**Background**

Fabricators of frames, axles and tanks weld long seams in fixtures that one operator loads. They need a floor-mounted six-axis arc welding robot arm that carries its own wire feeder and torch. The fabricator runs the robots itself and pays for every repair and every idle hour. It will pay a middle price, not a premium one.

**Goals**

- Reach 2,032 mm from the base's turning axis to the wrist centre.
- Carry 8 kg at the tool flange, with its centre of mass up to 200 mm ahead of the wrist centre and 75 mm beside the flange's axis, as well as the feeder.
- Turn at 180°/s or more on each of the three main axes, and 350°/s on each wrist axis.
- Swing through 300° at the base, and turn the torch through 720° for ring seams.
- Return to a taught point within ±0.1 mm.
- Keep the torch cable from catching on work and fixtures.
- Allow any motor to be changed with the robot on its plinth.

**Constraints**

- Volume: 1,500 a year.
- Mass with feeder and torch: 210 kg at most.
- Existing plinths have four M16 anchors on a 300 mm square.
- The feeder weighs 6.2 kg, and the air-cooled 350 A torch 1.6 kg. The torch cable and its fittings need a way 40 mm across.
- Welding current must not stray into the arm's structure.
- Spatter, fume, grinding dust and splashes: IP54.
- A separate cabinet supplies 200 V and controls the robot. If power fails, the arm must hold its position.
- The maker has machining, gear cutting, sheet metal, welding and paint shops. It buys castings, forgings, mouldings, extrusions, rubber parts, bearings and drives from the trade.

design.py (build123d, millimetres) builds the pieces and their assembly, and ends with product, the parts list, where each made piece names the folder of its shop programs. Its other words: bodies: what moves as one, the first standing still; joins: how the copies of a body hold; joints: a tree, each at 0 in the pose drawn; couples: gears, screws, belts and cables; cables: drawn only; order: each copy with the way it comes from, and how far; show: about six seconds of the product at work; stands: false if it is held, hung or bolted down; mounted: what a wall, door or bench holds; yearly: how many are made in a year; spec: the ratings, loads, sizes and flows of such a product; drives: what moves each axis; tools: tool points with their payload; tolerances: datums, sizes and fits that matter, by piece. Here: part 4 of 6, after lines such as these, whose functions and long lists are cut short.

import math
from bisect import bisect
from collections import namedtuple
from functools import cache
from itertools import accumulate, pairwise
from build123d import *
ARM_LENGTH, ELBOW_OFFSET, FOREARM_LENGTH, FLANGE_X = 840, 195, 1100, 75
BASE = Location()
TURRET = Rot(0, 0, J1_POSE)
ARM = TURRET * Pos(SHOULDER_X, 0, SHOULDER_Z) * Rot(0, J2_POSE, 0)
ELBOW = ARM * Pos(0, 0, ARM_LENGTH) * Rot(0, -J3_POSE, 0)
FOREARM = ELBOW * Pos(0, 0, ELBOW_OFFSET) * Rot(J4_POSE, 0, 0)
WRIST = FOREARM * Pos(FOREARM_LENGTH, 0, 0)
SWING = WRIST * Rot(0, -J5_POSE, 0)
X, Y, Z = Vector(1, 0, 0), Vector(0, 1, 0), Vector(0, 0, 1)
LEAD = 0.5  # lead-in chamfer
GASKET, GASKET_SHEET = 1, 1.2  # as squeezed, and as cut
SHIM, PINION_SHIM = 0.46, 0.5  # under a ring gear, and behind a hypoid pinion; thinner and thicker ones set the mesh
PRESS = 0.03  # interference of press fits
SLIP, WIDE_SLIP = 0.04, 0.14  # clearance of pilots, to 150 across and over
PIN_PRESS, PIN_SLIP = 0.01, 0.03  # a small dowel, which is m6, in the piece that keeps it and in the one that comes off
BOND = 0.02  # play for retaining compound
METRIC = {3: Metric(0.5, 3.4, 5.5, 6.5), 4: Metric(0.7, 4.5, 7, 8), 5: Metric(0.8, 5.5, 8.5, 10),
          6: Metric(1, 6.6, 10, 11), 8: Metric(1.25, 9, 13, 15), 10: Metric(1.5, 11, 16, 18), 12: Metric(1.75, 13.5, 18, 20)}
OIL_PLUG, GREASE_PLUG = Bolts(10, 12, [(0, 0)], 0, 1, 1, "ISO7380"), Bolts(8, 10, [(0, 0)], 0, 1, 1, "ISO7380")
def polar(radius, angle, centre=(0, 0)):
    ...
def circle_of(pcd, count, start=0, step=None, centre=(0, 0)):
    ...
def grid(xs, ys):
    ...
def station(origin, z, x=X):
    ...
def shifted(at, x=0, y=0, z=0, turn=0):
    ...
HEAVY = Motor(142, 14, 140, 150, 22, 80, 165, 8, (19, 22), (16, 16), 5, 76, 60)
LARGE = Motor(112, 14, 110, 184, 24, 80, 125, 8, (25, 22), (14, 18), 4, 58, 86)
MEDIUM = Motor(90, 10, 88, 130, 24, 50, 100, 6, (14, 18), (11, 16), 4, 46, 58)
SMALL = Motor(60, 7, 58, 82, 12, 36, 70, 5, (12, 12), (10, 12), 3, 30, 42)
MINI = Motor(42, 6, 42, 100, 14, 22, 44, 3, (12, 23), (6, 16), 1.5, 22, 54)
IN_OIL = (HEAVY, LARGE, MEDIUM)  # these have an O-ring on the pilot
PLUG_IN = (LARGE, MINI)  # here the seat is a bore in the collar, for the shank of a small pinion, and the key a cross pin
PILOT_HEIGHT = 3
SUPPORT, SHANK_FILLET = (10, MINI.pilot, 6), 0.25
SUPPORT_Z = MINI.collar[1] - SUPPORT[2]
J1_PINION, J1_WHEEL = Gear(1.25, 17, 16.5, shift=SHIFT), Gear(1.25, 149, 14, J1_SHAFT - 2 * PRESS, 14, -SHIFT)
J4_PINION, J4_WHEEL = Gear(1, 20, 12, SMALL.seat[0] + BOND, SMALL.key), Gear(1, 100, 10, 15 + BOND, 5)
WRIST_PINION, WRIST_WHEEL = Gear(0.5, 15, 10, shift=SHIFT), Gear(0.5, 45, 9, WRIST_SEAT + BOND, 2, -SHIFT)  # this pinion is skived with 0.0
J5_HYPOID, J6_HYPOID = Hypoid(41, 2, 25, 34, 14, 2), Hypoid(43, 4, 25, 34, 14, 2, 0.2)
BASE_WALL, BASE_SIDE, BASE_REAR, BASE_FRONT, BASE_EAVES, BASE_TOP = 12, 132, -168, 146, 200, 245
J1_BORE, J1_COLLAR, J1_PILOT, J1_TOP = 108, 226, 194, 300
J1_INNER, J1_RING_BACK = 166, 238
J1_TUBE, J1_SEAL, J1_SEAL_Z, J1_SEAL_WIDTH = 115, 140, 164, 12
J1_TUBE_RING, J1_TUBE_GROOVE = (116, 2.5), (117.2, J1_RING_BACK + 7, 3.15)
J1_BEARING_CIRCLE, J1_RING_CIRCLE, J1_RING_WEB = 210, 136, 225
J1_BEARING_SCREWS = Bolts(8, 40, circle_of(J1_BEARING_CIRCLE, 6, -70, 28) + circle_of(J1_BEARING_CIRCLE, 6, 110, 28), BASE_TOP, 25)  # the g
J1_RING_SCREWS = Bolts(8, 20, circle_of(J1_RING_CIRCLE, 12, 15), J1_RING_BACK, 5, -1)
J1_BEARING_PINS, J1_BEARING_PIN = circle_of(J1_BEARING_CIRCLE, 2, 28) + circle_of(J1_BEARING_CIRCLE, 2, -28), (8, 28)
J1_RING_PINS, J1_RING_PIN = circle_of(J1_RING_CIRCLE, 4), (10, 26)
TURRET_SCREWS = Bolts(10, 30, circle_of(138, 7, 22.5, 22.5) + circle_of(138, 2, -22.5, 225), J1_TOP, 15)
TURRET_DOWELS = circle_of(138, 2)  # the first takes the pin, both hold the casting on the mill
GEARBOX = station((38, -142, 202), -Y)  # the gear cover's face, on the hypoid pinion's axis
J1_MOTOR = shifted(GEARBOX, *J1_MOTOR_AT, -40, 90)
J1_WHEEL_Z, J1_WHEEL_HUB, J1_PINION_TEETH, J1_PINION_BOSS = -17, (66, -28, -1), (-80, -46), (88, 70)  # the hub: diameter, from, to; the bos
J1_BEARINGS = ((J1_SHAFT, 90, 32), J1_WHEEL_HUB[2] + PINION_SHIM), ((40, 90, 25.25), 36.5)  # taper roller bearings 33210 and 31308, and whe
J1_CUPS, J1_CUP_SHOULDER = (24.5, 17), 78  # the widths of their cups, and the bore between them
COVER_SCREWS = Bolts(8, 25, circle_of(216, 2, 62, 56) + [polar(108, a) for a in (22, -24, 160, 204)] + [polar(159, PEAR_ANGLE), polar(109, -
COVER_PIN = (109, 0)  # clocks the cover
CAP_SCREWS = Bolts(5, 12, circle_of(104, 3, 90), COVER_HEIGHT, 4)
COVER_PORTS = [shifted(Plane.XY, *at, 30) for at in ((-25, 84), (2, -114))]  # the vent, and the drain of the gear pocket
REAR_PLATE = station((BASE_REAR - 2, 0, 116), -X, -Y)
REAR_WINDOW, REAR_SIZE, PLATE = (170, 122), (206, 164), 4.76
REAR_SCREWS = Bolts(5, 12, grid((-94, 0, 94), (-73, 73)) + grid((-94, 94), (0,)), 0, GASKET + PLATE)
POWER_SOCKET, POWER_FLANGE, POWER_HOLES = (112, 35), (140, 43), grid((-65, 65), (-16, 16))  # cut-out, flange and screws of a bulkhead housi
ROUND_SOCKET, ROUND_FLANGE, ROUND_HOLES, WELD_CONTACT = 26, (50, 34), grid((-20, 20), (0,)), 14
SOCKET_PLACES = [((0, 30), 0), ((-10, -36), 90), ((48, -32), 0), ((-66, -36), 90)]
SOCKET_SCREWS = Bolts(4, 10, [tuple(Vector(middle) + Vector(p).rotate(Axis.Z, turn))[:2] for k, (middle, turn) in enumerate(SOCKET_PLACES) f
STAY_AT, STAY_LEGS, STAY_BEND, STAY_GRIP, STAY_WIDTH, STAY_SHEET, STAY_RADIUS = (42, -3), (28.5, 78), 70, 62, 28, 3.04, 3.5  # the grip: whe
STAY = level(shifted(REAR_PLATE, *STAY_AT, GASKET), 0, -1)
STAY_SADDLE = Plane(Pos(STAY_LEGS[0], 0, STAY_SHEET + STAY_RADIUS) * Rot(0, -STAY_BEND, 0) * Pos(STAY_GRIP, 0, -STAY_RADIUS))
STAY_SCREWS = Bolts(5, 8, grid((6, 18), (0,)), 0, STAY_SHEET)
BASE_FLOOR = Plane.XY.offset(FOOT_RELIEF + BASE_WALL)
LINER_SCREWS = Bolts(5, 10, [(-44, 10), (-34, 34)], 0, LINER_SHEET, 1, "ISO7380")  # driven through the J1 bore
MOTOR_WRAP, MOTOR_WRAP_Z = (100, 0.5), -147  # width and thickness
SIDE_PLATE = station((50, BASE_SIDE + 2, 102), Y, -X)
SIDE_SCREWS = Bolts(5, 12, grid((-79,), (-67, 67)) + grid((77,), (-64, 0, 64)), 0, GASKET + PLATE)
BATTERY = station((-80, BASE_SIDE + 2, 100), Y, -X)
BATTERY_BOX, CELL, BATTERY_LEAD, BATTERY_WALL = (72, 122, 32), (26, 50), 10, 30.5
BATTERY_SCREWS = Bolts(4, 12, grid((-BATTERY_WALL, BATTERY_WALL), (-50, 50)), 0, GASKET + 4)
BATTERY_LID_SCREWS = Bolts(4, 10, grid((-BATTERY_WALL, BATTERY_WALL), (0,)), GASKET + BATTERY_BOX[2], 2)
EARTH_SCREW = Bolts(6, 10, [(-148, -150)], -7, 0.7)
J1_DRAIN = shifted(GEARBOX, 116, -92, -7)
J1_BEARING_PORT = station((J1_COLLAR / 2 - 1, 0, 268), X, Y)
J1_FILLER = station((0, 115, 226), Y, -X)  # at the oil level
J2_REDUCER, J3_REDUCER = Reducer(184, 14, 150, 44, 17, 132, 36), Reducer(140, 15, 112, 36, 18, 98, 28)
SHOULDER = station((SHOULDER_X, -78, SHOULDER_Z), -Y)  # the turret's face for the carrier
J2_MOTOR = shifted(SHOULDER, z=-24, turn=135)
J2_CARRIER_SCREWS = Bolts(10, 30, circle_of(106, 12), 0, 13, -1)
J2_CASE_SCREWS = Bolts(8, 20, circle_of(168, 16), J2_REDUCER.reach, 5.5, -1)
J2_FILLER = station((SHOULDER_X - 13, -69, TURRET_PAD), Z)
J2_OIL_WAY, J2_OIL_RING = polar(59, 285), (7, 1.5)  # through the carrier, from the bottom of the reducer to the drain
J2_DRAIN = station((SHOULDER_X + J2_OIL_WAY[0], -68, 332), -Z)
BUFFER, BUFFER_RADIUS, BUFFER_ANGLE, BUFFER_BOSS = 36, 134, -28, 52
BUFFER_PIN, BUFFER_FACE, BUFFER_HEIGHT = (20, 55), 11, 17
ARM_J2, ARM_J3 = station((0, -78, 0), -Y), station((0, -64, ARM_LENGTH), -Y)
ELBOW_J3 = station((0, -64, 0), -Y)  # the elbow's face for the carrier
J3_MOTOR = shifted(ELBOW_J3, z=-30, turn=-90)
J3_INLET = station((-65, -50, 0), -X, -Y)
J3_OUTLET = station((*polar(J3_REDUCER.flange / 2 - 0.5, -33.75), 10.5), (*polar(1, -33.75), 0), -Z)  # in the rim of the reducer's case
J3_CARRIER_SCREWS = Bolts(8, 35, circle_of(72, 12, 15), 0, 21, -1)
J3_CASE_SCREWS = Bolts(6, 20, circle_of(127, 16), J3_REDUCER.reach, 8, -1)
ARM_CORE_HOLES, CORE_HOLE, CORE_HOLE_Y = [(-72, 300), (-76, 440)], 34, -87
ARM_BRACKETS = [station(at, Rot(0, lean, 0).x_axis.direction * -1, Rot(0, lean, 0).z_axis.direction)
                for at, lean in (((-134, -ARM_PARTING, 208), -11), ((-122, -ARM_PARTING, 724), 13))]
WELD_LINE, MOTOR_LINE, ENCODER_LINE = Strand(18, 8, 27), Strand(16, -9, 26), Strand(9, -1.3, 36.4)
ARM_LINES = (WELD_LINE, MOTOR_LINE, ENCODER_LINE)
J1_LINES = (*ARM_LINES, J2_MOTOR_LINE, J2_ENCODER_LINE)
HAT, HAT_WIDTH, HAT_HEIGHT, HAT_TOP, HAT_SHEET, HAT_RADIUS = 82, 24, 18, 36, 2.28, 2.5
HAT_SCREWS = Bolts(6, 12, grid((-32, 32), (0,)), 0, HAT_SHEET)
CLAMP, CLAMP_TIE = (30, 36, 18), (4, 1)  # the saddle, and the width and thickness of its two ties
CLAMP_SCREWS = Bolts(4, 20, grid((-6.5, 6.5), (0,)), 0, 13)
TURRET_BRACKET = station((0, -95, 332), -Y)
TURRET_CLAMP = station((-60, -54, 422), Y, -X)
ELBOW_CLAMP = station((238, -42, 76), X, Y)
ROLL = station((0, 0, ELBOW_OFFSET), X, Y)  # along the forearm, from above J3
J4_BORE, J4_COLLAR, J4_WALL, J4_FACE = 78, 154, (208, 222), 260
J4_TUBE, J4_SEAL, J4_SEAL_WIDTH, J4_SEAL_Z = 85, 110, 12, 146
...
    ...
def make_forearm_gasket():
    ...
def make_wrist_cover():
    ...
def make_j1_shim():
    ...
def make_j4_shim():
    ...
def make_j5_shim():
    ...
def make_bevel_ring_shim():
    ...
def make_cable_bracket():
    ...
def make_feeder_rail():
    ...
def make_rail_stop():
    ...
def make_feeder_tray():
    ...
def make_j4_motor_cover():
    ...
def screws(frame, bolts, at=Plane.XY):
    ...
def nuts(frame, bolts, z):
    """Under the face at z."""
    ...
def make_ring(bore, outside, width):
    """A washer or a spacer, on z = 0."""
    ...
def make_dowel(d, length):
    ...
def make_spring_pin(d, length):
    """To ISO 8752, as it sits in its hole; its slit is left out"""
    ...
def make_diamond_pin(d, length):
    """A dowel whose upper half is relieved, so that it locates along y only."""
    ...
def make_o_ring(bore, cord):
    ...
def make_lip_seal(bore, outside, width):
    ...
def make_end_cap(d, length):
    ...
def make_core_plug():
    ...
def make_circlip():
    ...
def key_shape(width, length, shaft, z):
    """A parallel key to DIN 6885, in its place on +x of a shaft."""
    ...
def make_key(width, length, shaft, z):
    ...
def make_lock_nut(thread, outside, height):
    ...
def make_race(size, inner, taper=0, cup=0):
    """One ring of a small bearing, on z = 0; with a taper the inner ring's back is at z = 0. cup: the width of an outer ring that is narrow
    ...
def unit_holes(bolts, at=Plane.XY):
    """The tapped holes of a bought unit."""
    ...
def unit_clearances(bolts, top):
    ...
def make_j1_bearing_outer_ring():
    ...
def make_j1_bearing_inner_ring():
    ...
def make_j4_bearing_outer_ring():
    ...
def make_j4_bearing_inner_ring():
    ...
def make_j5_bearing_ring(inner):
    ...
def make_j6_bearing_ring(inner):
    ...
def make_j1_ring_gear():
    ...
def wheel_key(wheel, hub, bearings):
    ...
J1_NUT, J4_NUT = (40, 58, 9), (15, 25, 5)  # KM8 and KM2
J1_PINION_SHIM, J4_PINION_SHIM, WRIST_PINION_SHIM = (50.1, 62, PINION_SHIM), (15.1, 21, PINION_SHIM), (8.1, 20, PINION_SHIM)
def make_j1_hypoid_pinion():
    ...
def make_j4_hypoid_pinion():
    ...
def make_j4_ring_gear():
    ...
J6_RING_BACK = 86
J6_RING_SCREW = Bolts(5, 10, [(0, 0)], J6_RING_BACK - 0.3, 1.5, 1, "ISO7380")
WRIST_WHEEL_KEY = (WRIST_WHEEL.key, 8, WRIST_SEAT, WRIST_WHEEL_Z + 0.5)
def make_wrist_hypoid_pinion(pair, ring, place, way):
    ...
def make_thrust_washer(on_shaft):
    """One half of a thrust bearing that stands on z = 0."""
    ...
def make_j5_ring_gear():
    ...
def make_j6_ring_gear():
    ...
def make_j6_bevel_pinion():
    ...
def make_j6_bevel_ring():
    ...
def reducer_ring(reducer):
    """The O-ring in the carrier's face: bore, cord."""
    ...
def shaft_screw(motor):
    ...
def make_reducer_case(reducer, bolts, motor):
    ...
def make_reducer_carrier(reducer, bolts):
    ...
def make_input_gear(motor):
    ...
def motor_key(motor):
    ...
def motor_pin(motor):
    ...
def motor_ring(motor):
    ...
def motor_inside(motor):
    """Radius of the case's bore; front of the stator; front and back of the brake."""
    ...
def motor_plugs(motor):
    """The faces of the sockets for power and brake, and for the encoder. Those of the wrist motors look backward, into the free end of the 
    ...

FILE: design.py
@cache
def make_motor_case(motor):
    room, _, _, back = motor_inside(motor)
    socket, corner, face = motor_plugs(motor)[0], 0.293 * motor.body, motor.flange - (5 if motor is MINI else 3)
    with BuildPart() as case:
        add(prism(octagon(face, face, 0.05 * motor.flange), -1.5, 0))
        add(prism(octagon(motor.flange, motor.flange, 0.06 * motor.flange), -motor.plate, -1.5))
        add(prism(octagon(motor.body, motor.body, corner), -motor.length, -motor.plate))
        remove(prism(octagon(motor.body + 2, motor.body + 2, corner) - octagon(motor.body - 2, motor.body - 2, corner - 0.6), -0.72 * motor.length - 1, -0.72 * motor.length))
        add(spun([(0, 0), ((motor.pilot - SLIP) / 2, 0), ((motor.pilot - SLIP) / 2, PILOT_HEIGHT, LEAD), (0, PILOT_HEIGHT)]))
        add(rod(7.6, -20, 0, socket) if motor is MINI else rod(0.24 * motor.flange, -0.14 * motor.flange - 1, 0, socket))
        remove(rod(2 * room, back, -motor.plate - 2), rod(motor.collar[0] + 0.1, -motor.length, PILOT_HEIGHT))
        if motor in IN_OIL:
            ring, cord = motor_ring(motor)
            remove(spun([(ring / 2 - 0.3, PILOT_HEIGHT - 0.5), (ring / 2 + cord + 0.4, PILOT_HEIGHT - 0.5), (ring / 2 + cord + 0.4, PILOT_HEIGHT), (ring / 2 - 0.3, PILOT_HEIGHT)]))
        remove(*[rod(motor.screw if motor is MINI else METRIC[motor.screw].clear, -7 if motor is MINI else -motor.plate, 0, centre=p) for p in circle_of(motor.pcd, 4, 45)])
    return case.part


@cache
def make_motor_stator(motor):
    room, front, _, _ = motor_inside(motor)
    back, gap, turn = front - motor.stack, motor.rotor / 2 + 0.6, 0.07 * motor.length
    with BuildPart() as stator:  # the stack and the ends of its winding
        add(spun([(gap, front), (gap + 1, front), (gap + 1, front + turn, 1), (room - 2, front + turn, 1), (room - 2, front), (room, front),
                  (room, back), (room - 2, back), (room - 2, back - turn, 1), (gap + 1, back - turn, 1), (gap + 1, back), (gap, back)]))
    return stator.part


@cache
def make_motor_rotor(motor):
    _, front, _, _ = motor_inside(motor)
    (collar, shoulder), (seat, length), drum = motor.collar, motor.seat, motor.rotor / 2
    floor = shoulder - length - 1
    end = [(seat / 2, shoulder, 0.3), (seat / 2, floor), (0, floor)] if motor in PLUG_IN else [(seat / 2, shoulder), (seat / 2, shoulder + length, 0.4), (0, shoulder + length)]
    with BuildPart() as rotor:
        add(spun([(0, -motor.length - 4), (collar / 2, -motor.length - 4), (collar / 2, front - motor.stack), (drum, front - motor.stack), (drum, front), (collar / 2, front), (collar / 2, shoulder), *end]))
        remove(rod(motor.key, 1, -collar - 1, cross_pin(motor)) if motor in PLUG_IN else key_shape(*motor_key(motor)))
        if motor is MINI:
            remove(prism(disc(collar + 1) - disc(SUPPORT[0] - BOND), SUPPORT_Z, shoulder))
        if motor in (HEAVY, MEDIUM):
            unit_holes(shaft_screw(motor))
    return rotor.part


@cache
def make_motor_brake(motor):
    room, _, front, back = motor_inside(motor)
    with BuildPart() as brake:
        add(spun([(motor.collar[0] / 2 + 0.3, back), (room - 1, back), (room - 1, front, 1), (motor.collar[0] / 2 + 0.3, front)]))
    return brake.part


@cache
def make_motor_encoder(motor):
    rim, top = -motor.length - 0.28 * motor.cap, -motor.length - motor.cap
    with BuildPart() as cap:
        add(prism(octagon(motor.body, motor.body, 0.293 * motor.body), rim, -motor.length))
        add(lofted([(top, octagon(0.7 * motor.body, 0.7 * motor.body, 0.2 * motor.body, 2)), (rim, octagon(0.76 * motor.body, 0.76 * motor.body, 0.22 * motor.body, 2))]))
        add(rod(0.55 * motor.cap, -0.16 * motor.body, 0, motor_plugs(motor)[1]))
        add([rod(0.07 * motor.body, rim - 0.15 * motor.cap, rim, centre=p) for p in circle_of(0.92 * motor.body, 4, 22.5)])
        if motor in IN_OIL:  # the large caps have a raised rim, four ribs and a sunk panel
            add(prism(octagon(motor.body, motor.body, 0.293 * motor.body) - octagon(motor.body - 5, motor.body - 5, 0.293 * (motor.body - 5)), rim - 2, rim))
            add([prism(oblong(0.14 * motor.body, 3, 0, (0.42 * motor.body, 0)), rim - 0.4 * motor.cap, rim, shifted(Plane.XY, turn=45 + 90 * k)) for k in range(4)])
            remove(prism(oblong(0.46 * motor.body, 0.2 * motor.body, 2, (0, 0.1 * motor.body)), top, top + 0.8))
        remove(rod(motor.collar[0] + 1, -motor.length - 5, -motor.length))
    return cap.part


def make_motor_wrap():
    (width, thickness), flats = MOTOR_WRAP, LARGE.body
    with BuildPart() as wrap:
        with BuildSketch(Plane.XY.offset(MOTOR_WRAP_Z)):
            add(octagon(flats + 2 * thickness, flats + 2 * thickness, 0.293 * (flats + 2 * thickness)))
            add(octagon(flats, flats, 0.293 * flats), mode=Mode.SUBTRACT)
        extrude(amount=width)
    return wrap.part


@cache
def make_cable_clamp(lines):
    """A saddle, with two ties drawn tight round the lines."""
    (length, width, height), (tie, band) = CLAMP, CLAMP_TIE
    eyes = [(line.d, (line.across, line.height)) for line in lines]
    loop = girdle([polar(d / 2 + band, a, at) for d, at in eyes for a in range(0, 360, 30)] + grid((band - width / 2, width / 2 - band), (height - band,)))
    with BuildPart() as clamp:
        add(block((-length / 2, length / 2), (-width / 2, width / 2), (0, height), 2))
        add([prism(loop, x, x + tie, Plane.YZ) for x in (-length / 2 + 0.5, length / 2 - tie - 0.5)])
        remove(*[rod(d + 0.2, -length, length, Plane.YZ, at) for d, at in eyes], prism(girdle([at for _, at in eyes]), -length, length, Plane.YZ))
        unit_clearances(CLAMP_SCREWS, height + 2)
    return clamp.part


SOCKET_BACK = -PLATE - 12


def socket(shape, flange, holes, reach):
    with BuildPart() as body:
        add([prism(shape, SOCKET_BACK, reach), prism(oblong(*flange, 4), 0, SOCKET_SCREWS.grip)])
        remove(*[rod(METRIC[4].clear, 0, SOCKET_SCREWS.grip, centre=p) for p in holes])
    return body.part


def make_power_socket():
    return socket(oblong(POWER_SOCKET[0] - 1, POWER_SOCKET[1] - 1, 3), POWER_FLANGE, POWER_HOLES, 26)


@cache
def make_round_socket(bore=0):
    with BuildPart() as body:
        add(socket(disc(ROUND_SOCKET - 0.6), ROUND_FLANGE, ROUND_HOLES, 20))
        if bore:
            remove(rod(bore, SOCKET_BACK, 20))
    return body.part


CELL_PLACES, BATTERY_RIM = [(k - 1.5) * (CELL[0] + 0.4) for k in range(4)], BATTERY_LID_SCREWS.face


def make_battery_box():
    with BuildPart() as box:
        add(prism(oblong(*BATTERY_BOX[:2], 5), GASKET, BATTERY_RIM))
        remove(prism(oblong(CELL[1] + 0.4, 4 * CELL[0] + 1.6, 1), BATTERY_RIM - CELL[0] - 0.2, BATTERY_RIM), rod(6, 0, 10))
        unit_clearances(BATTERY_SCREWS, BATTERY_RIM)
        unit_holes(BATTERY_LID_SCREWS)
    return box.part


def make_battery_lid():
    with BuildPart() as lid:
        add(prism(oblong(*BATTERY_BOX[:2], 5), BATTERY_RIM, BATTERY_RIM + BATTERY_LID_SCREWS.grip))
        unit_clearances(BATTERY_LID_SCREWS, 0)
    return lid.part


def loom_sockets(kind):
    return [at for name, at in LOOM_SOCKETS.items() if name.endswith(kind)]


def keyed_spigot(kind, more=0):
    d, across = LOOM_KEYS[kind]
    return (disc(d + more) - oblong(d, 2 * d, 0, (across + more / 2, 0))).face()


def make_breakout():
    with BuildPart() as breakout:
        add([prism(oblong(*BREAKOUT_FOOT, 4), 0, BREAKOUT_SCREWS.grip), block(*BREAKOUT_BODY, 2)])
        add([rod(d + BREAKOUT_SLEEVE[0], -3, BREAKOUT_SLEEVE[1], at) for d, at in LEADS.values()])
        remove(*[prism(keyed_spigot(kind), -LOOM_SPIGOT, 0, at) for kind in LOOM_KEYS for at in loom_sockets(kind)])
        unit_clearances(BREAKOUT_SCREWS, BREAKOUT_BODY[2][1])
    return breakout.part


@cache
def make_loom_plug(kind):
    d, length = LOOM_PLUG
    with BuildPart() as plug:
        add(spun([(0, 0), (d / 2, 0), (d / 2, length, 1), (0, length)]))
        add(prism(keyed_spigot(kind, PRESS), 0.5 - LOOM_SPIGOT, 0))
    return plug.part


def make_loom_grommet():
    (x, y), (start, length) = LOOM_WAY, LOOM_GROMMET
    with BuildPart() as grommet:
        add(prism(loom_slot(0.8), start, start + length))
        remove(*[rod(d, start, start + length, centre=(x + across, y)) for d, across in LOOM.values()])
    return grommet.part


def on_pipe(d, across, angle=0):
    """A lead's place where the ribbon lies along the pipe."""
    return polar((PIPE + d) / 2 + 0.2, angle - math.degrees(across / (PIPE / 2 + 3)))


@cache
def make_loom_tie():
    width, band = LOOM_TIE
    eyes = [(d + 0.2, on_pipe(d, across)) for d, across in LOOM.values()]
    with BuildPart() as tie:
        add(prism(girdle([polar(d / 2 + band, a, at) for d, at in [(PIPE + 0.3, (0, 0)), *eyes] for a in range(0, 360, 15)]), 0, width))
        remove(rod(PIPE, 0, width), *[rod(d, 0, width, centre=at) for d, at in eyes], prism(girdle([(0, 0), *[at for _, at in eyes]]), 0, width))
    return tie.part


# The feeder is drawn on the elbow's axes.
FEED_ROLLS, FEED_ROLL, FEEDER_FOOT = grid((-62, -18), (ELBOW_OFFSET - 15.6, ELBOW_OFFSET + 15.6)), 30, 73
FEEDER_INLET, FEEDER_OUTLET, FEEDER_LATCH, FEEDER_HINGES = -206, 96, (-62, 139), grid((-126, 54), (-40,))
FEEDER_RIVETS = grid((FEEDER_LATCH[0] - 17, FEEDER_LATCH[0] + 17), (FEEDER_LATCH[1] - 19, FEEDER_LATCH[1] + 19)) + [(50, 257)]
FEEDER_STUD, FEEDER_SLEEVE = (68, 76, 150), (24, 42)  # where the welding line ends; the insulation round it and round the outlet
FEEDER_SOCKET = station((FEEDER_X[1] + 6, 34, 86), Y)  # an angled plug, for the lead to its motor


def feeder_plan(inset):
    rear, front, side = FEEDER_X[0] + inset, FEEDER_X[1] - inset, FEEDER_WIDTH / 2 - inset
    return outline([(rear, -side), (front - 32, -side), (front, 32 - side), (front, side), (rear, side)], 3)


def make_feeder_case():
    with BuildPart() as case:
        add(prism(feeder_plan(0), *FEEDER_Z))
        fillet(case.edges().group_by(Axis.Z)[-1], 2)
        remove(prism(feeder_plan(2), FEEDER_Z[0], FEEDER_Z[1] - 2), rod(FEEDER_SLEEVE[1], 0, 100, ROLL), rod(22, -200, 0, ROLL))
        remove(rod(FEEDER_SLEEVE[0], 0, -100, Plane.XZ, (FEEDER_STUD[0], ELBOW_OFFSET)), *[rod(3.2, 0, 100, Plane.XZ, at) for at in FEEDER_RIVETS])
    return case.part


def make_feeder_frame():
    side = RAIL_WIDTH / 2 - RAIL_SHEET
    with BuildPart() as frame:
        add(block(FEEDER_X, (-side, side), (FEEDER_FOOT, FEEDER_Z[0] - 1.5)))
        add([prism(feeder_plan(0), FEEDER_Z[0] - 1.5, FEEDER_Z[0]), rod(14, -22, 0, FEEDER_SOCKET)])
        for at, bolts in zip(RAIL_SIDES, FEEDER_SCREWS):
            unit_holes(bolts, at)
    return frame.part


def feeder_stud(d, past):
    """From the outlet out through the case's side, and down; past: how far it reaches beyond the bare stud."""
    x, y, end = FEEDER_STUD
    return [rod(d, 0, -y, Plane.XZ, (x, ELBOW_OFFSET)), rod(d, end - past, ELBOW_OFFSET + d / 2 + 1, centre=(x, y))]


def make_feeder_feed_plate():
    """It insulates all that the wire touches from the frame and the case."""
    with BuildPart() as plate:
        add(block((-150, 50), (7, 17), (FEEDER_Z[0], 245), 2))
        add([block((x, x + 18), (-16, 10), (ELBOW_OFFSET - 22, ELBOW_OFFSET + 22), 2) for x in (-114, 16)])
        for at in FEED_ROLLS:
            add(spun([(0, -8), (6, -8), (6, -6), (FEED_ROLL / 2, -6), (FEED_ROLL / 2, -0.6), (FEED_ROLL / 2 - 0.6, 0), (FEED_ROLL / 2, 0.6), (FEED_ROLL / 2, 6), (0, 6)], shifted(Plane.XZ, *at)))
        add([rod(FEEDER_SLEEVE[1], 30, FEEDER_OUTLET, ROLL), *feeder_stud(FEEDER_SLEEVE[0], 20)])
        remove(rod(22, -200, -80, ROLL), rod(22, 0, 100, ROLL), rod(36, 32, 100, ROLL), *feeder_stud(WELD_CONTACT, 0))
        remove(rod(WELD_LINE.d + 0.2, FEEDER_STUD[2] - 20, FEEDER_STUD[2], centre=FEEDER_STUD[:2]))
    return plate.part


def make_feeder_inlet():
    with BuildPart() as inlet:
        add(spun([(2, FEEDER_INLET), (8, FEEDER_INLET), (8, FEEDER_INLET + 14), (11, FEEDER_INLET + 14), (11, -96), (3, -80), (2, -80)], ROLL))
    return inlet.part


def make_feeder_outlet():
    with BuildPart() as outlet:
        add(spun([(2, 0), (3, 0), (11, 16), (11, 32), (18, 32), (18, FEEDER_OUTLET), (2, FEEDER_OUTLET)], ROLL))
        add(feeder_stud(WELD_CONTACT, 0))
        remove(rod(4, 0, FEEDER_OUTLET, ROLL))
    return outlet.part


def make_feeder_motor():
    with BuildPart() as motor:
        add(block((-75, -5), (17, 58), (145, 215), 4))
        add(rod(40, -150, -75, station((0, 38, 165), X, Y)))
    return motor.part


def make_feeder_latch():
    with BuildPart() as latch:
        add(prism(oblong(18, 53, 2), 0, 2))
        add(block((-8, 8), (-25, 2), (1, 4.5), 1))
    return latch.part


@cache
def make_feeder_rivet():
    with BuildPart() as rivet:
        add(spun([(0, -2), (1.6, -2), (1.6, 0), (3.2, 0), (2.2, 1.1), (0.8, 1.1), (0.8, 0.3), (0, 0.3)]))
    return rivet.part


def make_feeder_hinge():
    with BuildPart() as hinge:
        add([block((-12, 12), (-12, 12), (0, 4), 1), rod(8, -10, 10, station((0, 0, 5), X, Y)), rod(3, 4, 16)])
    return hinge.part


# The torch is drawn along J6; its neck bends toward -y of that station.
TORCH_TIP = Plane(Pos(0, 0, TORCH_CORNER) * Rot(TORCH_BEND, 0, 0))
TORCH_SLEEVE, TORCH_BAND, TORCH_NOZZLE = (42, 57), (57, 83), (83, 168)
TORCH_SOCKET = FLANGE_X + 24


def make_torch_mount():
    with BuildPart() as mount:
        add(spun([(TORCH_BORE / 2, TORCH_FACE, LEAD), (38, TORCH_FACE), (38, 112), (37, 114), (37, 138), (36, 139),
                  (36, 141), (37, 142), (37, 156, 2), (30, 156), (29.5, 191, 3), (19, 191), (19, 196), (20.5, 198), (20, 206), (16.5, TORCH_MOUNT), (TORCH_NECK / 2, TORCH_MOUNT),
                  (TORCH_NECK / 2, 196), (2, 196), (2, TORCH_SOCKET), (TORCH_BORE / 2, TORCH_SOCKET)]))
        seat = TORCH_FACE + TORCH_FOOT
        remove(*[rod(ISO_BUSH[1] + 0.2, TORCH_FACE, seat, centre=p) for p in TORCH_SCREWS.points])
        for k in range(8):  # slots through which the screws go in
            remove(prism(oblong(20, 10, 4.5, (38.5, 0)), seat, 122, shifted(Plane.XY, turn=22.5 + 45 * k)))
        for flats, start, end in ((54, 158, 180), (32, 210, TORCH_MOUNT)):  # spanner flats on the holder and on the neck's nut
            remove(prism(disc(80) - outline(circle_of(flats / math.cos(math.radians(30)), 6)), start, end))
        remove(*[rod(4, 122, 156, centre=p) for p in TORCH_SCREWS.points])  # holes for the key
        remove(prism(slot(TOOL_PIN[0] + PIN_SLIP, 1, MOUNT_DOWEL[0]), TORCH_FACE, TORCH_FACE + 5.5))
    return mount.part


@cache
def make_insulating_bush():
    bore, sleeve, collar, height = ISO_BUSH
    with BuildPart() as bush:
        add(spun([(bore / 2, 0.2 - TORCH_FOOT), (sleeve / 2, 0.2 - TORCH_FOOT, 0.3), (sleeve / 2, 0), (collar / 2, 0), (collar / 2, height), (bore / 2, height)]))
    return bush.part


def make_torch_neck():
    with BuildPart() as neck:
        with BuildLine() as path:
            FilletPolyline((0, 0, 196), (0, 0, TORCH_CORNER), TORCH_TIP.from_local_coords((0, 0, 140)), radius=TORCH_RADIUS)
        with BuildSketch(Plane.XY.offset(196)):
            Circle(TORCH_NECK / 2)
            Circle(2, mode=Mode.SUBTRACT)
        sweep(path=path.line)
    return neck.part


def make_contact_tip():
    with BuildPart() as tip:
        add(spun([(0.7, 140), (6, 140), (6, 148), (4, 150), (4, TORCH_REACH - 8), (2, TORCH_REACH), (0.7, TORCH_REACH)]))
    return tip.part


def make_gas_nozzle():
    with BuildPart() as nozzle:
        add(spun([(TORCH_NECK / 2, TORCH_NOZZLE[0]), (10, TORCH_NOZZLE[0]), (9.8, TORCH_NOZZLE[1], 0.5), (7.5, TORCH_NOZZLE[1]), (TORCH_NECK / 2, 141)]))
    return nozzle.part


def on(frame, at=Plane.XY, x=0, y=0, z=0, turn=0):
    return frame * shifted(at, x, y, z, turn).location


def facing(place, other, gear=None):
    """A gear's place, turned so that a tooth points at its mate, or with the gear given, a gap."""
    x, y, _ = (place.inverse() * other).position
    return place * Rot(0, 0, math.degrees(math.atan2(y, x)) + (180 / gear.teeth if gear else 0))


def turned_over(place, z):
    return place * Pos(0, 0, z) * Rot(180, 0, 0)


AT_GEARBOX, AT_SHOULDER, AT_ELBOW_J3 = on(BASE, GEARBOX), on(TURRET, SHOULDER), on(ELBOW, ELBOW_J3)
AT_REAR, AT_SIDE, AT_BATTERY = on(BASE, REAR_PLATE), on(BASE, SIDE_PLATE), on(BASE, BATTERY)

AT_ARM_J2, AT_ARM_J3, AT_ROLL, AT_J4_DRIVE, AT_SHELF = on(ARM, ARM_J2), on(ARM, ARM_J3), on(ELBOW, ROLL), on(ELBOW, J4_DRIVE), on(ELBOW, SHELF)
AT_FOREARM, AT_NECK, AT_LID = on(FOREARM, TWIST), on(FOREARM, NECK), on(FOREARM, LID)
AT_HUB, AT_BEND, AT_FLANGE, AT_TIP = on(WRIST, BEND), on(SWING, BEND), on(SWING, TWIST), on(on(SWING, TWIST), TORCH_TIP)
AT_BREAKOUT, AT_SLANT, AT_STAY, AT_BUFFER = on(ELBOW, BREAKOUT), on(ELBOW, SLANT), on(BASE, STAY), on(ARM, BUFFER_SEAT)

M1, M2, M3, M4 = on(BASE, J1_MOTOR), on(TURRET, J2_MOTOR), on(ELBOW, J3_MOTOR), on(ELBOW, J4_MOTOR)  # the motors' flanges
M5, M6 = [on(FOREARM, NECK, *at, WRIST_MOTOR_FACE, -90) for at in WRIST_MOTORS]
P1, P4 = facing(AT_GEARBOX, M1), facing(AT_J4_DRIVE, M4)  # the hypoid pinions
P5, P6 = [facing(on(WRIST, WRIST_REAR, *at), motor) for at, motor in zip(WRIST_SHAFTS, (M5, M6))]
R1, R4, R5, R6 = facing(M1, P1, J1_PINION), facing(M4, P4, J4_PINION), facing(M5, P5, WRIST_PINION), facing(M6, P6, WRIST_PINION)  # their rotors

BRACKETS = [on(TURRET, TURRET_BRACKET), *[on(ARM, at) for at in ARM_BRACKETS]]
CLAMPS = [on(AT_STAY, STAY_SADDLE), on(TURRET, TURRET_CLAMP), *[on(at, z=HAT_HEIGHT) for at in BRACKETS], on(ELBOW, ELBOW_CLAMP)]
SOCKETS = [on(AT_REAR, Plane.XY, *at, GASKET + PLATE, turn) for at, turn in SOCKET_PLACES]
J1_INNER_BEARING, J1_OUTER_BEARING = Pos(0, 0, J1_BEARINGS[0][1]), turned_over(Location(), J1_BEARINGS[1][1] + J1_BEARINGS[1][0][2])
J4_INNER_BEARING, J4_OUTER_BEARING = Pos(0, 0, J4_BEARINGS[0][1]), turned_over(Location(), J4_BEARINGS[1][1] + J4_BEARINGS[1][0][2])
WRIST_BUSHES = [on(WRIST, WRIST_REAR, *at) for at in WRIST_SHAFTS]
WRIST_THRUSTS = [place for at in (P5, P6) for place in (turned_over(at, BUSH_Z[0]), on(at, z=BUSH_Z[1]))]
WRIST_NUT_Z = BUSH_Z[0] - THRUST[2]
OIL_PORTS = [on(BASE, J1_DRAIN), on(BASE, J1_FILLER), on(TURRET, J2_FILLER), on(TURRET, J2_DRAIN), *[on(AT_GEARBOX, at) for at in COVER_PORTS]]
GREASE_PORTS = [on(AT_ARM_J3, J3_OUTLET), *[on(ELBOW, at) for at in (J3_INLET, J4_INLET, J4_OUTLET)], on(WRIST, WRIST_INLET), on(WRIST, WRIST_OUTLET),
                on(SWING, SWING_OUTLET), on(BASE, J1_BEARING_PORT)]
BEVEL_BEARINGS = [on(AT_BEND, z=z) for z in (SWING_FLAT, J5_HUB_END - BEVEL_BEARING[2])]
FEEDER_BOLTS = [*zip(RAIL_SIDES, FEEDER_SCREWS), (RAIL_STOP, RAIL_STOP_SCREW)]
PILOT_RING, FACE_RING = Pos(0, 0, PILOT_HEIGHT + 0.25), Pos(0, 0, 0.75)
CROSS_PINS = {joint: on(at, cross_pin(motor), z=-(motor.collar[0] + motor_pin(motor)[1]) / 2) for joint, at, motor in (("J1", R1, LARGE), ("J5", R5, MINI), ("J6", R6, MINI))}
J1_WHEEL_KEY, J4_WHEEL_KEY = wheel_key(J1_WHEEL, J1_WHEEL_HUB, J1_BEARINGS), wheel_key(J4_WHEEL, J4_WHEEL_HUB, J4_BEARINGS)


if __name__ == "__main__":
    assembly = Compound(children=[
        # base
        BASE * make_base(),  # Base-1
        Pos(0, 0, J1_SEAL_Z) * make_lip_seal(J1_TUBE, J1_SEAL, J1_SEAL_WIDTH),  # J1 seal-1
        BASE * make_j1_bearing_outer_ring(),  # J1 bearing outer ring-1
        *screws(BASE, J1_BEARING_SCREWS),  # J1 bearing screw, thread lock
        *[Pos(*at, BASE_TOP - J1_BEARING_PIN[1] / 2) * make_spring_pin(*J1_BEARING_PIN) for at in J1_BEARING_PINS],  # J1 bearing pin
        AT_GEARBOX * make_gear_cover(),  # Gear cover-1
        on(AT_GEARBOX, Plane.XY, *COVER_PIN, -8) * make_diamond_pin(6, 16),  # Gear cover diamond pin-1
        *screws(AT_GEARBOX, COVER_SCREWS),  # Gear cover screw
        AT_GEARBOX * make_gear_cover_cap(),  # Gear cover cap-1
        *screws(AT_GEARBOX, CAP_SCREWS),  # Cap screw
        AT_GEARBOX * J1_INNER_BEARING * make_race(J1_BEARINGS[0][0], False, True, J1_CUPS[0]),  # J1 inner bearing cup-1
        AT_GEARBOX * J1_OUTER_BEARING * make_race(J1_BEARINGS[1][0], False, True, J1_CUPS[1]),  # J1 outer bearing cup-1
        *[at * make_ring(10.2, 14, OIL_PLUG.grip) for at in OIL_PORTS],  # Oil plug washer
        *[screw for at in OIL_PORTS for screw in screws(at, OIL_PLUG)],  # Oil plug
        on(AT_GEARBOX, Plane.XY, *EARTH_SCREW.points[0], EARTH_SCREW.face) * make_ring(6.4, 11, EARTH_SCREW.grip),  # Earth lock washer-1
        *screws(AT_GEARBOX, EARTH_SCREW),  # Earth screw
        AT_REAR * make_connector_gasket(),  # Connector gasket-1
        on(AT_REAR, z=GASKET) * make_connector_plate(),  # Connector plate-1
        *screws(AT_REAR, REAR_SCREWS),  # Connector plate screw
        SOCKETS[0] * make_power_socket(),  # Power socket-1
        SOCKETS[1] * make_round_socket(),  # Signal socket-1
        SOCKETS[2] * make_round_socket(WELD_CONTACT),  # Welding socket-1
        on(SOCKETS[2], z=SOCKET_BACK) * make_ring(5, WELD_CONTACT, 24),  # Welding contact-1
        SOCKETS[3] * make_round_socket(4),  # Wire inlet-1
        *screws(AT_REAR, SOCKET_SCREWS),  # Socket screw, thread lock
        AT_STAY * make_cable_stay(),  # Cable stay-1
        *screws(AT_STAY, STAY_SCREWS),  # Cable stay screw, thread lock
        on(BASE, BASE_FLOOR) * make_loop_liner(),  # Loop liner-1
        *screws(BASE, LINER_SCREWS, BASE_FLOOR),  # Liner screw, thread lock
        AT_SIDE * make_access_gasket(),  # Access gasket-1
        on(AT_SIDE, z=GASKET) * make_access_plate(),  # Access plate-1
        *screws(AT_SIDE, SIDE_SCREWS),  # Access plate screw
        AT_BATTERY * make_battery_box(),  # Battery box-1
        AT_BATTERY * make_box_gasket(),  # Box gasket-1
        *[AT_BATTERY * Pos(-CELL[1] / 2, y, BATTERY_RIM - CELL[0] / 2 - 0.2) * Rot(0, 90, 0) * make_dowel(*CELL) for y in CELL_PLACES],  # Cell
        AT_BATTERY * make_battery_lid(),  # Battery lid-1
        *screws(AT_BATTERY, BATTERY_SCREWS),  # Battery box screw
        *screws(AT_BATTERY, BATTERY_LID_SCREWS),  # Battery lid screw
        # J1 drive
        M1 * make_motor_case(LARGE),  # J1 motor case-1
        M1 * make_motor_stator(LARGE),  # J1 motor stator-1
        R1 * make_motor_rotor(LARGE),  # J1 motor rotor-1
        M1 * make_motor_brake(LARGE),  # J1 motor brake-1
        M1 * make_motor_encoder(LARGE),  # J1 motor encoder-1
        M1 * make_motor_wrap(),  # J1 motor wrap-1
        M1 * PILOT_RING * make_o_ring(*motor_ring(LARGE)),  # J1 motor O-ring-1
        *screws(M1, J1_MOTOR_SCREWS),  # J1 motor screw
        CROSS_PINS["J1"] * make_spring_pin(*motor_pin(LARGE)),  # J1 motor pin-1
        R1 * make_j1_motor_pinion(),  # J1 motor pinion-1
        P1 * make_j1_hypoid_pinion(),  # J1 hypoid pinion-1
        P1 * make_key(*J1_WHEEL_KEY),  # J1 wheel key-1
        P1 * make_j1_wheel(),  # J1 wheel-1
        on(P1, z=J1_WHEEL_HUB[2]) * make_ring(*J1_PINION_SHIM),  # J1 pinion shim-1
        P1 * J1_INNER_BEARING * make_race(J1_BEARINGS[0][0], True, True),  # J1 inner bearing cone-1
        P1 * J1_OUTER_BEARING * make_race(J1_BEARINGS[1][0], True, True),  # J1 outer bearing cone-1
        on(P1, z=J1_OUTER_BEARING.position.Z) * make_lock_nut(*J1_NUT),  # J1 lock nut-1
        # turret and J2 drive
        TURRET * make_j1_bearing_inner_ring(),  # J1 bearing inner ring-1
        TURRET * make_j1_centre_tube(),  # J1 centre tube-1
        on(TURRET, z=J1_TUBE_GROOVE[1] + J1_TUBE_GROOVE[2] / 2) * make_o_ring(*J1_TUBE_RING),  # J1 tube O-ring-1
        on(TURRET, z=J1_RING_BACK - SHIM) * make_j1_shim(),  # J1 shim-1
        TURRET * make_j1_ring_gear(),  # J1 ring gear-1
        *[on(TURRET, Plane.XY, *at, J1_RING_WEB) * make_spring_pin(*J1_RING_PIN) for at in J1_RING_PINS],  # J1 ring gear pin
        *screws(TURRET, J1_RING_SCREWS),  # J1 ring gear screw, thread lock
        on(TURRET, Plane.XY, *TURRET_DOWELS[0], J1_TOP - 12) * make_diamond_pin(8, 24),  # Turret diamond pin-1
        TURRET * make_turret(),  # Turret-1
        *screws(TURRET, TURRET_SCREWS),  # Turret screw
        AT_SHOULDER * make_reducer_carrier(J2_REDUCER, J2_CARRIER_SCREWS),  # J2 reducer carrier-1
        AT_SHOULDER * FACE_RING * make_o_ring(*reducer_ring(J2_REDUCER)),  # J2 reducer O-ring-1
        on(AT_SHOULDER, Plane.XY, *J2_OIL_WAY, 0.375 * J2_OIL_RING[1]) * make_o_ring(*J2_OIL_RING),  # J2 drain O-ring-1
        *screws(AT_SHOULDER, J2_CARRIER_SCREWS),  # J2 carrier screw, high strength
        M2 * make_motor_case(HEAVY),  # J2 motor case-1
        M2 * make_motor_stator(HEAVY),  # J2 motor stator-1
        M2 * make_motor_rotor(HEAVY),  # J2 motor rotor-1
        M2 * make_motor_brake(HEAVY),  # J2 motor brake-1
        M2 * make_motor_encoder(HEAVY),  # J2 motor encoder-1
        M2 * PILOT_RING * make_o_ring(*motor_ring(HEAVY)),  # J2 motor O-ring-1
        *screws(M2, J2_MOTOR_SCREWS),  # J2 motor screw
        M2 * make_key(*motor_key(HEAVY)),  # J2 motor key-1
        M2 * make_input_gear(HEAVY),  # J2 input gear-1
        *screws(M2, shaft_screw(HEAVY)),  # J2 input gear screw, thread lock
        # lower arm
        ARM * make_lower_arm(),  # Lower arm-1
        AT_ARM_J2 * make_reducer_case(J2_REDUCER, J2_CASE_SCREWS, HEAVY),  # J2 reducer case-1
        *screws(AT_ARM_J2, J2_CASE_SCREWS),  # J2 case screw, thread lock
        AT_ARM_J3 * make_reducer_case(J3_REDUCER, J3_CASE_SCREWS, MEDIUM),  # J3 reducer case-1
        *screws(AT_ARM_J3, J3_CASE_SCREWS),  # J3 case screw, thread lock
        on(AT_BUFFER, z=-BUFFER_DEPTH) * make_dowel(*BUFFER_PIN),  # J2 stop pin-1
        AT_BUFFER * make_ring(BUFFER_PIN[0] + 0.1, BUFFER, BUFFER_HEIGHT),  # J2 buffer-1
        *[on(ARM, CORE_PLUGS, -x, z) * make_core_plug() for x, z in ARM_CORE_HOLES],  # Core plug
        *[at * make_cable_bracket() for at in BRACKETS],  # Cable bracket
        *[screw for at in BRACKETS for screw in screws(at, HAT_SCREWS)],  # Bracket screw, thread lock
        *[at * make_cable_clamp(J1_LINES) for at in CLAMPS[:2]],  # J1 cable clamp
        *[at * make_cable_clamp(ARM_LINES) for at in CLAMPS[2:]],  # Cable clamp
        *[screw for at in CLAMPS for screw in screws(at, CLAMP_SCREWS)],  # Clamp screw, thread lock
        *[nut for at, sheet in ((CLAMPS[0], STAY_SHEET), *[(at, HAT_SHEET) for at in CLAMPS[2:5]]) for nut in nuts(at, CLAMP_SCREWS, -sheet)],  # Clamp nut
        # elbow and J3 drive
        ELBOW * make_elbow_housing(),  # Elbow housing-1
        AT_ELBOW_J3 * make_reducer_carrier(J3_REDUCER, J3_CARRIER_SCREWS),  # J3 reducer carrier-1
        AT_ELBOW_J3 * FACE_RING * make_o_ring(*reducer_ring(J3_REDUCER)),  # J3 reducer O-ring-1
        *screws(AT_ELBOW_J3, J3_CARRIER_SCREWS),  # J3 carrier screw
        M3 * make_motor_case(MEDIUM),  # J3 motor case-1
        M3 * make_motor_stator(MEDIUM),  # J3 motor stator-1
        M3 * make_motor_rotor(MEDIUM),  # J3 motor rotor-1
        M3 * make_motor_brake(MEDIUM),  # J3 motor brake-1
        M3 * make_motor_encoder(MEDIUM),  # J3 motor encoder-1
        M3 * PILOT_RING * make_o_ring(*motor_ring(MEDIUM)),  # J3 motor O-ring-1
        *screws(M3, J3_MOTOR_SCREWS),  # J3 motor screw
        M3 * make_key(*motor_key(MEDIUM)),  # J3 motor key-1
        M3 * make_input_gear(MEDIUM),  # J3 input gear-1
        *screws(M3, shaft_screw(MEDIUM)),  # J3 input gear screw, thread lock
        AT_BREAKOUT * make_breakout(),  # Harness breakout-1
        *screws(AT_BREAKOUT, BREAKOUT_SCREWS),  # Breakout screw
        ELBOW * make_loom_grommet(),  # Loom grommet-1
        *[on(AT_BREAKOUT, at) * make_loom_plug("power") for at in loom_sockets("power")],  # Loom plug
        *[on(AT_BREAKOUT, at) * make_loom_plug("encoder") for at in loom_sockets("encoder")],  # Encoder plug
        AT_ROLL * make_j4_bearing_outer_ring(),  # J4 bearing outer ring-1
        *screws(AT_ROLL, J4_BEARING_SCREWS),  # J4 bearing screw, thread lock
        AT_ROLL * make_j4_seal_carrier(),  # J4 seal carrier-1
        on(AT_ROLL, z=J4_RING_GROOVE[1] + J4_RING_GROOVE[2] / 2) * make_o_ring(*J4_CARRIER_RING),  # J4 carrier O-ring-1
        on(AT_ROLL, z=J4_SEAL_Z - J4_CIRCLIP[1]) * make_circlip(),  # J4 circlip-1
        on(AT_ROLL, z=J4_SEAL_Z) * make_lip_seal(J4_TUBE, J4_SEAL, J4_SEAL_WIDTH),  # J4 seal-1
        *[at * make_ring(8.2, 12, GREASE_PLUG.grip) for at in GREASE_PORTS],  # Grease plug washer
        *[screw for at in GREASE_PORTS for screw in screws(at, GREASE_PLUG)],  # Grease plug
        AT_ROLL * make_back_plate(),  # Back plate-1
        *screws(AT_ROLL, BACK_SCREWS),  # Back plate screw
        AT_ROLL * make_pipe_bush(),  # Pipe bush-1
        on(AT_ROLL, z=PIPE_RING_GROOVE[1] + PIPE_RING_GROOVE[2] / 2) * make_o_ring(*PIPE_RING),  # Pipe O-ring-1
        *screws(AT_ROLL, BUSH_SCREWS),  # Bush screw
        # J4 drive
        AT_J4_DRIVE * make_j4_housing(),  # J4 housing-1
        *[on(AT_J4_DRIVE, Plane.XY, *at, -7) * make_dowel(5, 12) for at in J4_DOWELS],  # J4 housing dowel
        *screws(AT_J4_DRIVE, J4_HOUSING_SCREWS),  # J4 housing screw, thread lock
        AT_J4_DRIVE * J4_INNER_BEARING * make_race(J4_BEARINGS[0][0], False, True),  # J4 inner bearing cup-1
        AT_J4_DRIVE * J4_OUTER_BEARING * make_race(J4_BEARINGS[1][0], False, True),  # J4 outer bearing cup-1
        on(AT_J4_DRIVE, z=J4_BOSS[1]) * make_end_cap(J4_CUP_SEAT, 5),  # J4 end cap-1
        on(AT_J4_DRIVE, z=J4_PLATE) * make_j4_motor_cover(),  # J4 motor cover-1
        *[on(AT_J4_DRIVE, Plane.XY, *at, J4_PLATE) * make_ring(4.3, HOOD_SLEEVE, HOOD_EAR) for at in HOOD_SCREWS.points],  # Motor cover sleeve
        *screws(AT_J4_DRIVE, HOOD_SCREWS),  # Motor cover screw
        M4 * make_motor_case(SMALL),  # J4 motor case-1
        M4 * make_motor_stator(SMALL),  # J4 motor stator-1
        R4 * make_motor_rotor(SMALL),  # J4 motor rotor-1
        M4 * make_motor_brake(SMALL),  # J4 motor brake-1
        M4 * make_motor_encoder(SMALL),  # J4 motor encoder-1
        *screws(M4, J4_MOTOR_SCREWS),  # J4 motor screw, thread lock
        R4 * make_key(*motor_key(SMALL)),  # J4 motor key-1
        R4 * make_j4_motor_pinion(),  # J4 motor pinion-1
        P4 * make_j4_hypoid_pinion(),  # J4 hypoid pinion-1
        P4 * make_key(*J4_WHEEL_KEY),  # J4 wheel key-1
        P4 * make_j4_wheel(),  # J4 wheel-1
        on(P4, z=J4_WHEEL_HUB[2]) * make_ring(*J4_PINION_SHIM),  # J4 pinion shim-1
        P4 * J4_INNER_BEARING * make_race(J4_BEARINGS[0][0], True, True),  # J4 inner bearing cone-1
        P4 * J4_OUTER_BEARING * make_race(J4_BEARINGS[1][0], True, True),  # J4 outer bearing cone-1
        on(P4, z=J4_OUTER_BEARING.position.Z) * make_lock_nut(*J4_NUT),  # J4 lock nut-1

        # forearm, with the motors of J5 and J6
        AT_FOREARM * make_j4_bearing_inner_ring(),  # J4 bearing inner ring-1
        on(AT_FOREARM, z=J4_WALL[1] - SHIM) * make_j4_shim(),  # J4 shim-1
        AT_FOREARM * make_j4_ring_gear(),  # J4 ring gear-1
        AT_FOREARM * make_j4_seal_tube(),  # J4 seal tube-1
        *screws(AT_FOREARM, FOREARM_SCREWS),  # Forearm screw, thread lock
        FOREARM * make_forearm(),  # Forearm-1
        AT_FOREARM * make_cable_pipe(),  # Cable pipe-1
        *screws(FOREARM, PIPE_SCREW, PIPE_STATION),  # Pipe screw, thread lock
        on(FOREARM, PIPE_STATION, *PIPE_PIN_AT, PIPE_SCREW.face - PIPE_PIN[1]) * make_dowel(*PIPE_PIN),  # Pipe pin-1
        *[on(AT_FOREARM, z=x - LOOM_TIE[0] / 2, turn=angle) * make_loom_tie() for x, angle in LOOM_TIES],  # Loom tie
        on(AT_LID, z=-GASKET) * make_forearm_gasket(),  # Forearm gasket-1
        AT_LID * make_forearm_cover(),  # Forearm cover-1
        *screws(AT_LID, LID_SCREWS),  # Forearm cover screw
        M5 * make_motor_case(MINI),  # J5 motor case-1
        M5 * make_motor_stator(MINI),  # J5 motor stator-1
        R5 * make_motor_rotor(MINI),  # J5 motor rotor-1
        M5 * make_motor_brake(MINI),  # J5 motor brake-1
        M5 * make_motor_encoder(MINI),  # J5 motor encoder-1
        CROSS_PINS["J5"] * make_spring_pin(*motor_pin(MINI)),  # J5 motor pin-1
        M6 * make_motor_case(MINI),  # J6 motor case-1
        M6 * make_motor_stator(MINI),  # J6 motor stator-1
        R6 * make_motor_rotor(MINI),  # J6 motor rotor-1
        M6 * make_motor_brake(MINI),  # J6 motor brake-1
        M6 * make_motor_encoder(MINI),  # J6 motor encoder-1
        CROSS_PINS["J6"] * make_spring_pin(*motor_pin(MINI)),  # J6 motor pin-1
        *[at * make_wrist_motor_pinion() for at in (R5, R6)],  # Wrist motor pinion
        *[on(at, z=SUPPORT_Z) * make_race(SUPPORT, True) for at in (R5, R6)],  # Support bearing inner ring
        *[on(at, z=SUPPORT_Z) * make_race(SUPPORT, False) for at in (M5, M6)],  # Support bearing outer ring
        *screws(AT_NECK, WRIST_MOTOR_SCREWS),  # Wrist motor screw
        # wrist
        WRIST * make_wrist_body(),  # Wrist body-1
        *[on(AT_NECK, Plane.XY, *at, -6) * make_dowel(5, 12) for at in WRIST_DOWELS],  # Wrist dowel
        *screws(AT_NECK, WRIST_SCREWS),  # Wrist screw
        *[at * make_pinion_bush() for at in WRIST_BUSHES],  # Pinion bush
        *[screw for at in WRIST_BUSHES for screw in screws(at, EAR_SCREWS)],  # Pinion bush screw, thread lock
        *[on(at, z=REAR_NEEDLES_Z) * make_ring(REAR_NEEDLES[0] + SLIP, *REAR_NEEDLES[1:]) for at in WRIST_BUSHES],  # Rear needle bearing
        *[on(at, z=FRONT_NEEDLES_Z) * make_ring(FRONT_NEEDLES[0] + SLIP, *FRONT_NEEDLES[1:]) for at in WRIST_BUSHES],  # Front needle bearing
        *[at * make_thrust_washer(False) for at in WRIST_THRUSTS],  # Thrust bearing housing ring
        *[at * make_thrust_washer(True) for at in WRIST_THRUSTS],  # Thrust bearing shaft ring
        P5 * make_wrist_hypoid_pinion(J5_HYPOID, AT_BEND, P5, 1),  # J5 hypoid pinion-1
        P6 * make_wrist_hypoid_pinion(J6_HYPOID, AT_BEND, P6, -1),  # J6 hypoid pinion-1
        *[on(at, z=COLLAR_Z - PINION_SHIM) * make_ring(*WRIST_PINION_SHIM) for at in (P5, P6)],  # Wrist pinion shim
        *[turned_over(at, WRIST_NUT_Z) * make_lock_nut(*WRIST_NUT) for at in (P5, P6)],  # Wrist lock nut
        *[at * make_key(*WRIST_WHEEL_KEY) for at in (P5, P6)],  # Wrist wheel key
        *[at * make_wrist_wheel() for at in (P5, P6)],  # Wrist wheel
        on(AT_HUB, z=HUB_OUTER) * make_wrist_cover(),  # Wrist cover-1
        *screws(AT_HUB, WRIST_COVER_SCREWS),  # Wrist cover screw
        AT_HUB * make_j5_bearing_ring(False),  # J5 bearing outer ring-1
        *screws(AT_HUB, J5_BEARING_SCREWS),  # J5 bearing screw, thread lock
        AT_BEND * make_j5_bearing_ring(True),  # J5 bearing inner ring-1
        AT_BEND * make_j5_hub(),  # J5 hub-1
        on(AT_BEND, z=HUB_INNER + J5_BEARING[2]) * make_j5_shim(),  # J5 shim-1
        AT_BEND * make_j5_ring_gear(),  # J5 ring gear-1
        *screws(AT_BEND, J5_RING_SCREWS),  # J5 ring gear screw, thread lock
        *[at * make_race(BEVEL_BEARING, False) for at in BEVEL_BEARINGS],  # Bevel bearing outer ring
        *[at * make_race(BEVEL_BEARING, True) for at in BEVEL_BEARINGS],  # Bevel bearing inner ring
        AT_BEND * make_bevel_spacer(),  # Bevel spacer-1
        AT_BEND * make_j6_bevel_pinion(),  # J6 bevel pinion-1
        *[on(AT_BEND, z=z) * make_ring(*J6_SHIM) for z in (SWING_FLAT - J6_SHIM[2], J5_HUB_END - BEVEL_BEARING[2] - J6_SHIM[2], J5_HUB_END)],  # J6 shim
        AT_BEND * make_j6_ring_gear(),  # J6 ring gear-1
        on(AT_BEND, z=J6_RING_BACK) * make_ring(5.3, 15, 1.2),  # J6 ring gear washer-1
        *screws(AT_BEND, J6_RING_SCREW),  # J6 ring gear screw, thread lock
        on(AT_BEND, z=SWING_FLAT - SWING_REBATE[1] / 2) * make_o_ring(*SWING_O_RING),  # J5 hub O-ring-1
        SWING * make_swing_housing(),  # Swing housing-1
        *screws(AT_BEND, SWING_SCREWS),  # Swing housing screw, thread lock
        on(AT_FLANGE, z=J6_WALL - J6_SEALS[0][2]) * make_lip_seal(*J6_SEALS[0]),  # J6 rear seal-1
        AT_FLANGE * make_j6_bearing_ring(False),  # J6 bearing outer ring-1
        AT_FLANGE * make_j6_collar(),  # J6 collar-1
        turned_over(AT_FLANGE, SWING_FRONT + J6_COLLAR_HEIGHT) * make_lip_seal(*J6_SEALS[1]),  # J6 front seal-1
        *screws(AT_FLANGE, J6_COLLAR_SCREWS),  # J6 collar screw, thread lock
        AT_FLANGE * make_j6_bearing_ring(True),  # J6 bearing inner ring-1
        AT_FLANGE * make_j6_bevel_ring(),  # J6 bevel ring-1
        on(AT_FLANGE, z=J6_BEARING_Z - SHIM) * make_bevel_ring_shim(),  # Bevel ring shim-1
        AT_FLANGE * make_tool_flange(),  # Tool flange-1
        # torch
        *[on(AT_FLANGE, Plane.XY, *at[0], z - TOOL_PIN[1] / 2) * make_dowel(*TOOL_PIN) for at, z in ((TORCH_DOWEL, FLANGE_X), (MOUNT_DOWEL, TORCH_FACE))],  # Torch dowel
        AT_FLANGE * make_insulating_disc(),  # Insulating disc-1
        *[on(AT_FLANGE, Plane.XY, *at, TORCH_FACE + TORCH_FOOT) * make_insulating_bush() for at in TORCH_SCREWS.points],  # Insulating bush
        AT_FLANGE * make_torch_mount(),  # Torch mount-1
        *screws(AT_FLANGE, TORCH_SCREWS),  # Torch screw, thread lock
        on(AT_FLANGE, z=TORCH_MOUNT) * make_ring(TORCH_NECK, 24, 8),  # Neck insulator-1
        AT_FLANGE * make_torch_neck(),  # Torch neck-1
        on(AT_TIP, z=TORCH_SLEEVE[0]) * make_ring(TORCH_NECK, 21, TORCH_SLEEVE[1] - TORCH_SLEEVE[0]),  # Nozzle insulator-1
        on(AT_TIP, z=TORCH_BAND[0]) * make_ring(TORCH_NECK, 21, TORCH_BAND[1] - TORCH_BAND[0]),  # Nozzle holder-1
        AT_TIP * make_gas_nozzle(),  # Gas nozzle-1
        AT_TIP * make_contact_tip(),  # Contact tip-1
        # wire feeder
        AT_SHELF * make_feeder_rail(),  # Feeder rail-1
        *screws(AT_SHELF, RAIL_SCREWS),  # Rail screw, thread lock
        AT_SHELF * make_feeder_tray(),  # Feeder tray-1
        *screws(AT_SHELF, TRAY_SCREWS),  # Tray screw, thread lock
        *nuts(AT_SHELF, TRAY_SCREWS, -RAIL_SHEET),  # Tray nut
        on(ELBOW, RAIL_STOP) * make_rail_stop(),  # Rail stop-1
        *[on(ELBOW, at, *p, RAIL_SHEET) * make_ring(8.4, 16, 1.6) for at, bolts in FEEDER_BOLTS for p in bolts.points],  # Feeder washer
        *[screw for at, bolts in FEEDER_BOLTS for screw in screws(ELBOW, bolts, at)],  # Feeder screw, thread lock
        ELBOW * make_feeder_frame(),  # Feeder frame-1
        ELBOW * make_feeder_feed_plate(),  # Feeder feed plate-1
        ELBOW * make_feeder_case(),  # Feeder case-1
        ELBOW * make_feeder_motor(),  # Feeder motor-1
        ELBOW * make_feeder_inlet(),  # Feeder inlet-1
        ELBOW * make_feeder_outlet(),  # Feeder outlet-1
        on(ELBOW, Plane.XZ, *FEEDER_LATCH, FEEDER_WIDTH / 2) * make_feeder_latch(),  # Feeder latch-1
        *[on(ELBOW, Plane.XZ, *at, FEEDER_WIDTH / 2) * make_feeder_rivet() for at in FEEDER_RIVETS],  # Feeder rivet
        on(ELBOW, Plane.XY, *FEEDER_HINGES[0], FEEDER_Z[1]) * make_feeder_hinge(),  # Feeder rear hinge-1
        on(ELBOW, Plane.XY, *FEEDER_HINGES[1], FEEDER_Z[1]) * make_feeder_hinge(),  # Feeder front hinge-1
    ])


# ================================================================ the product
YELLOW, BLACK, STEEL, DARK_STEEL, RUBBER = "#ffe000 paint", "#17171a paint", "steel", "blackened steel", "black rubber"
A356, AL6061, S235, NBR = "aluminium A356", "aluminium 6061-T6", "mild steel S235", "rubber NBR"
GEAR_STEEL, RACE_STEEL = "case-hardening steel 16MnCr5", "bearing steel 100Cr6"
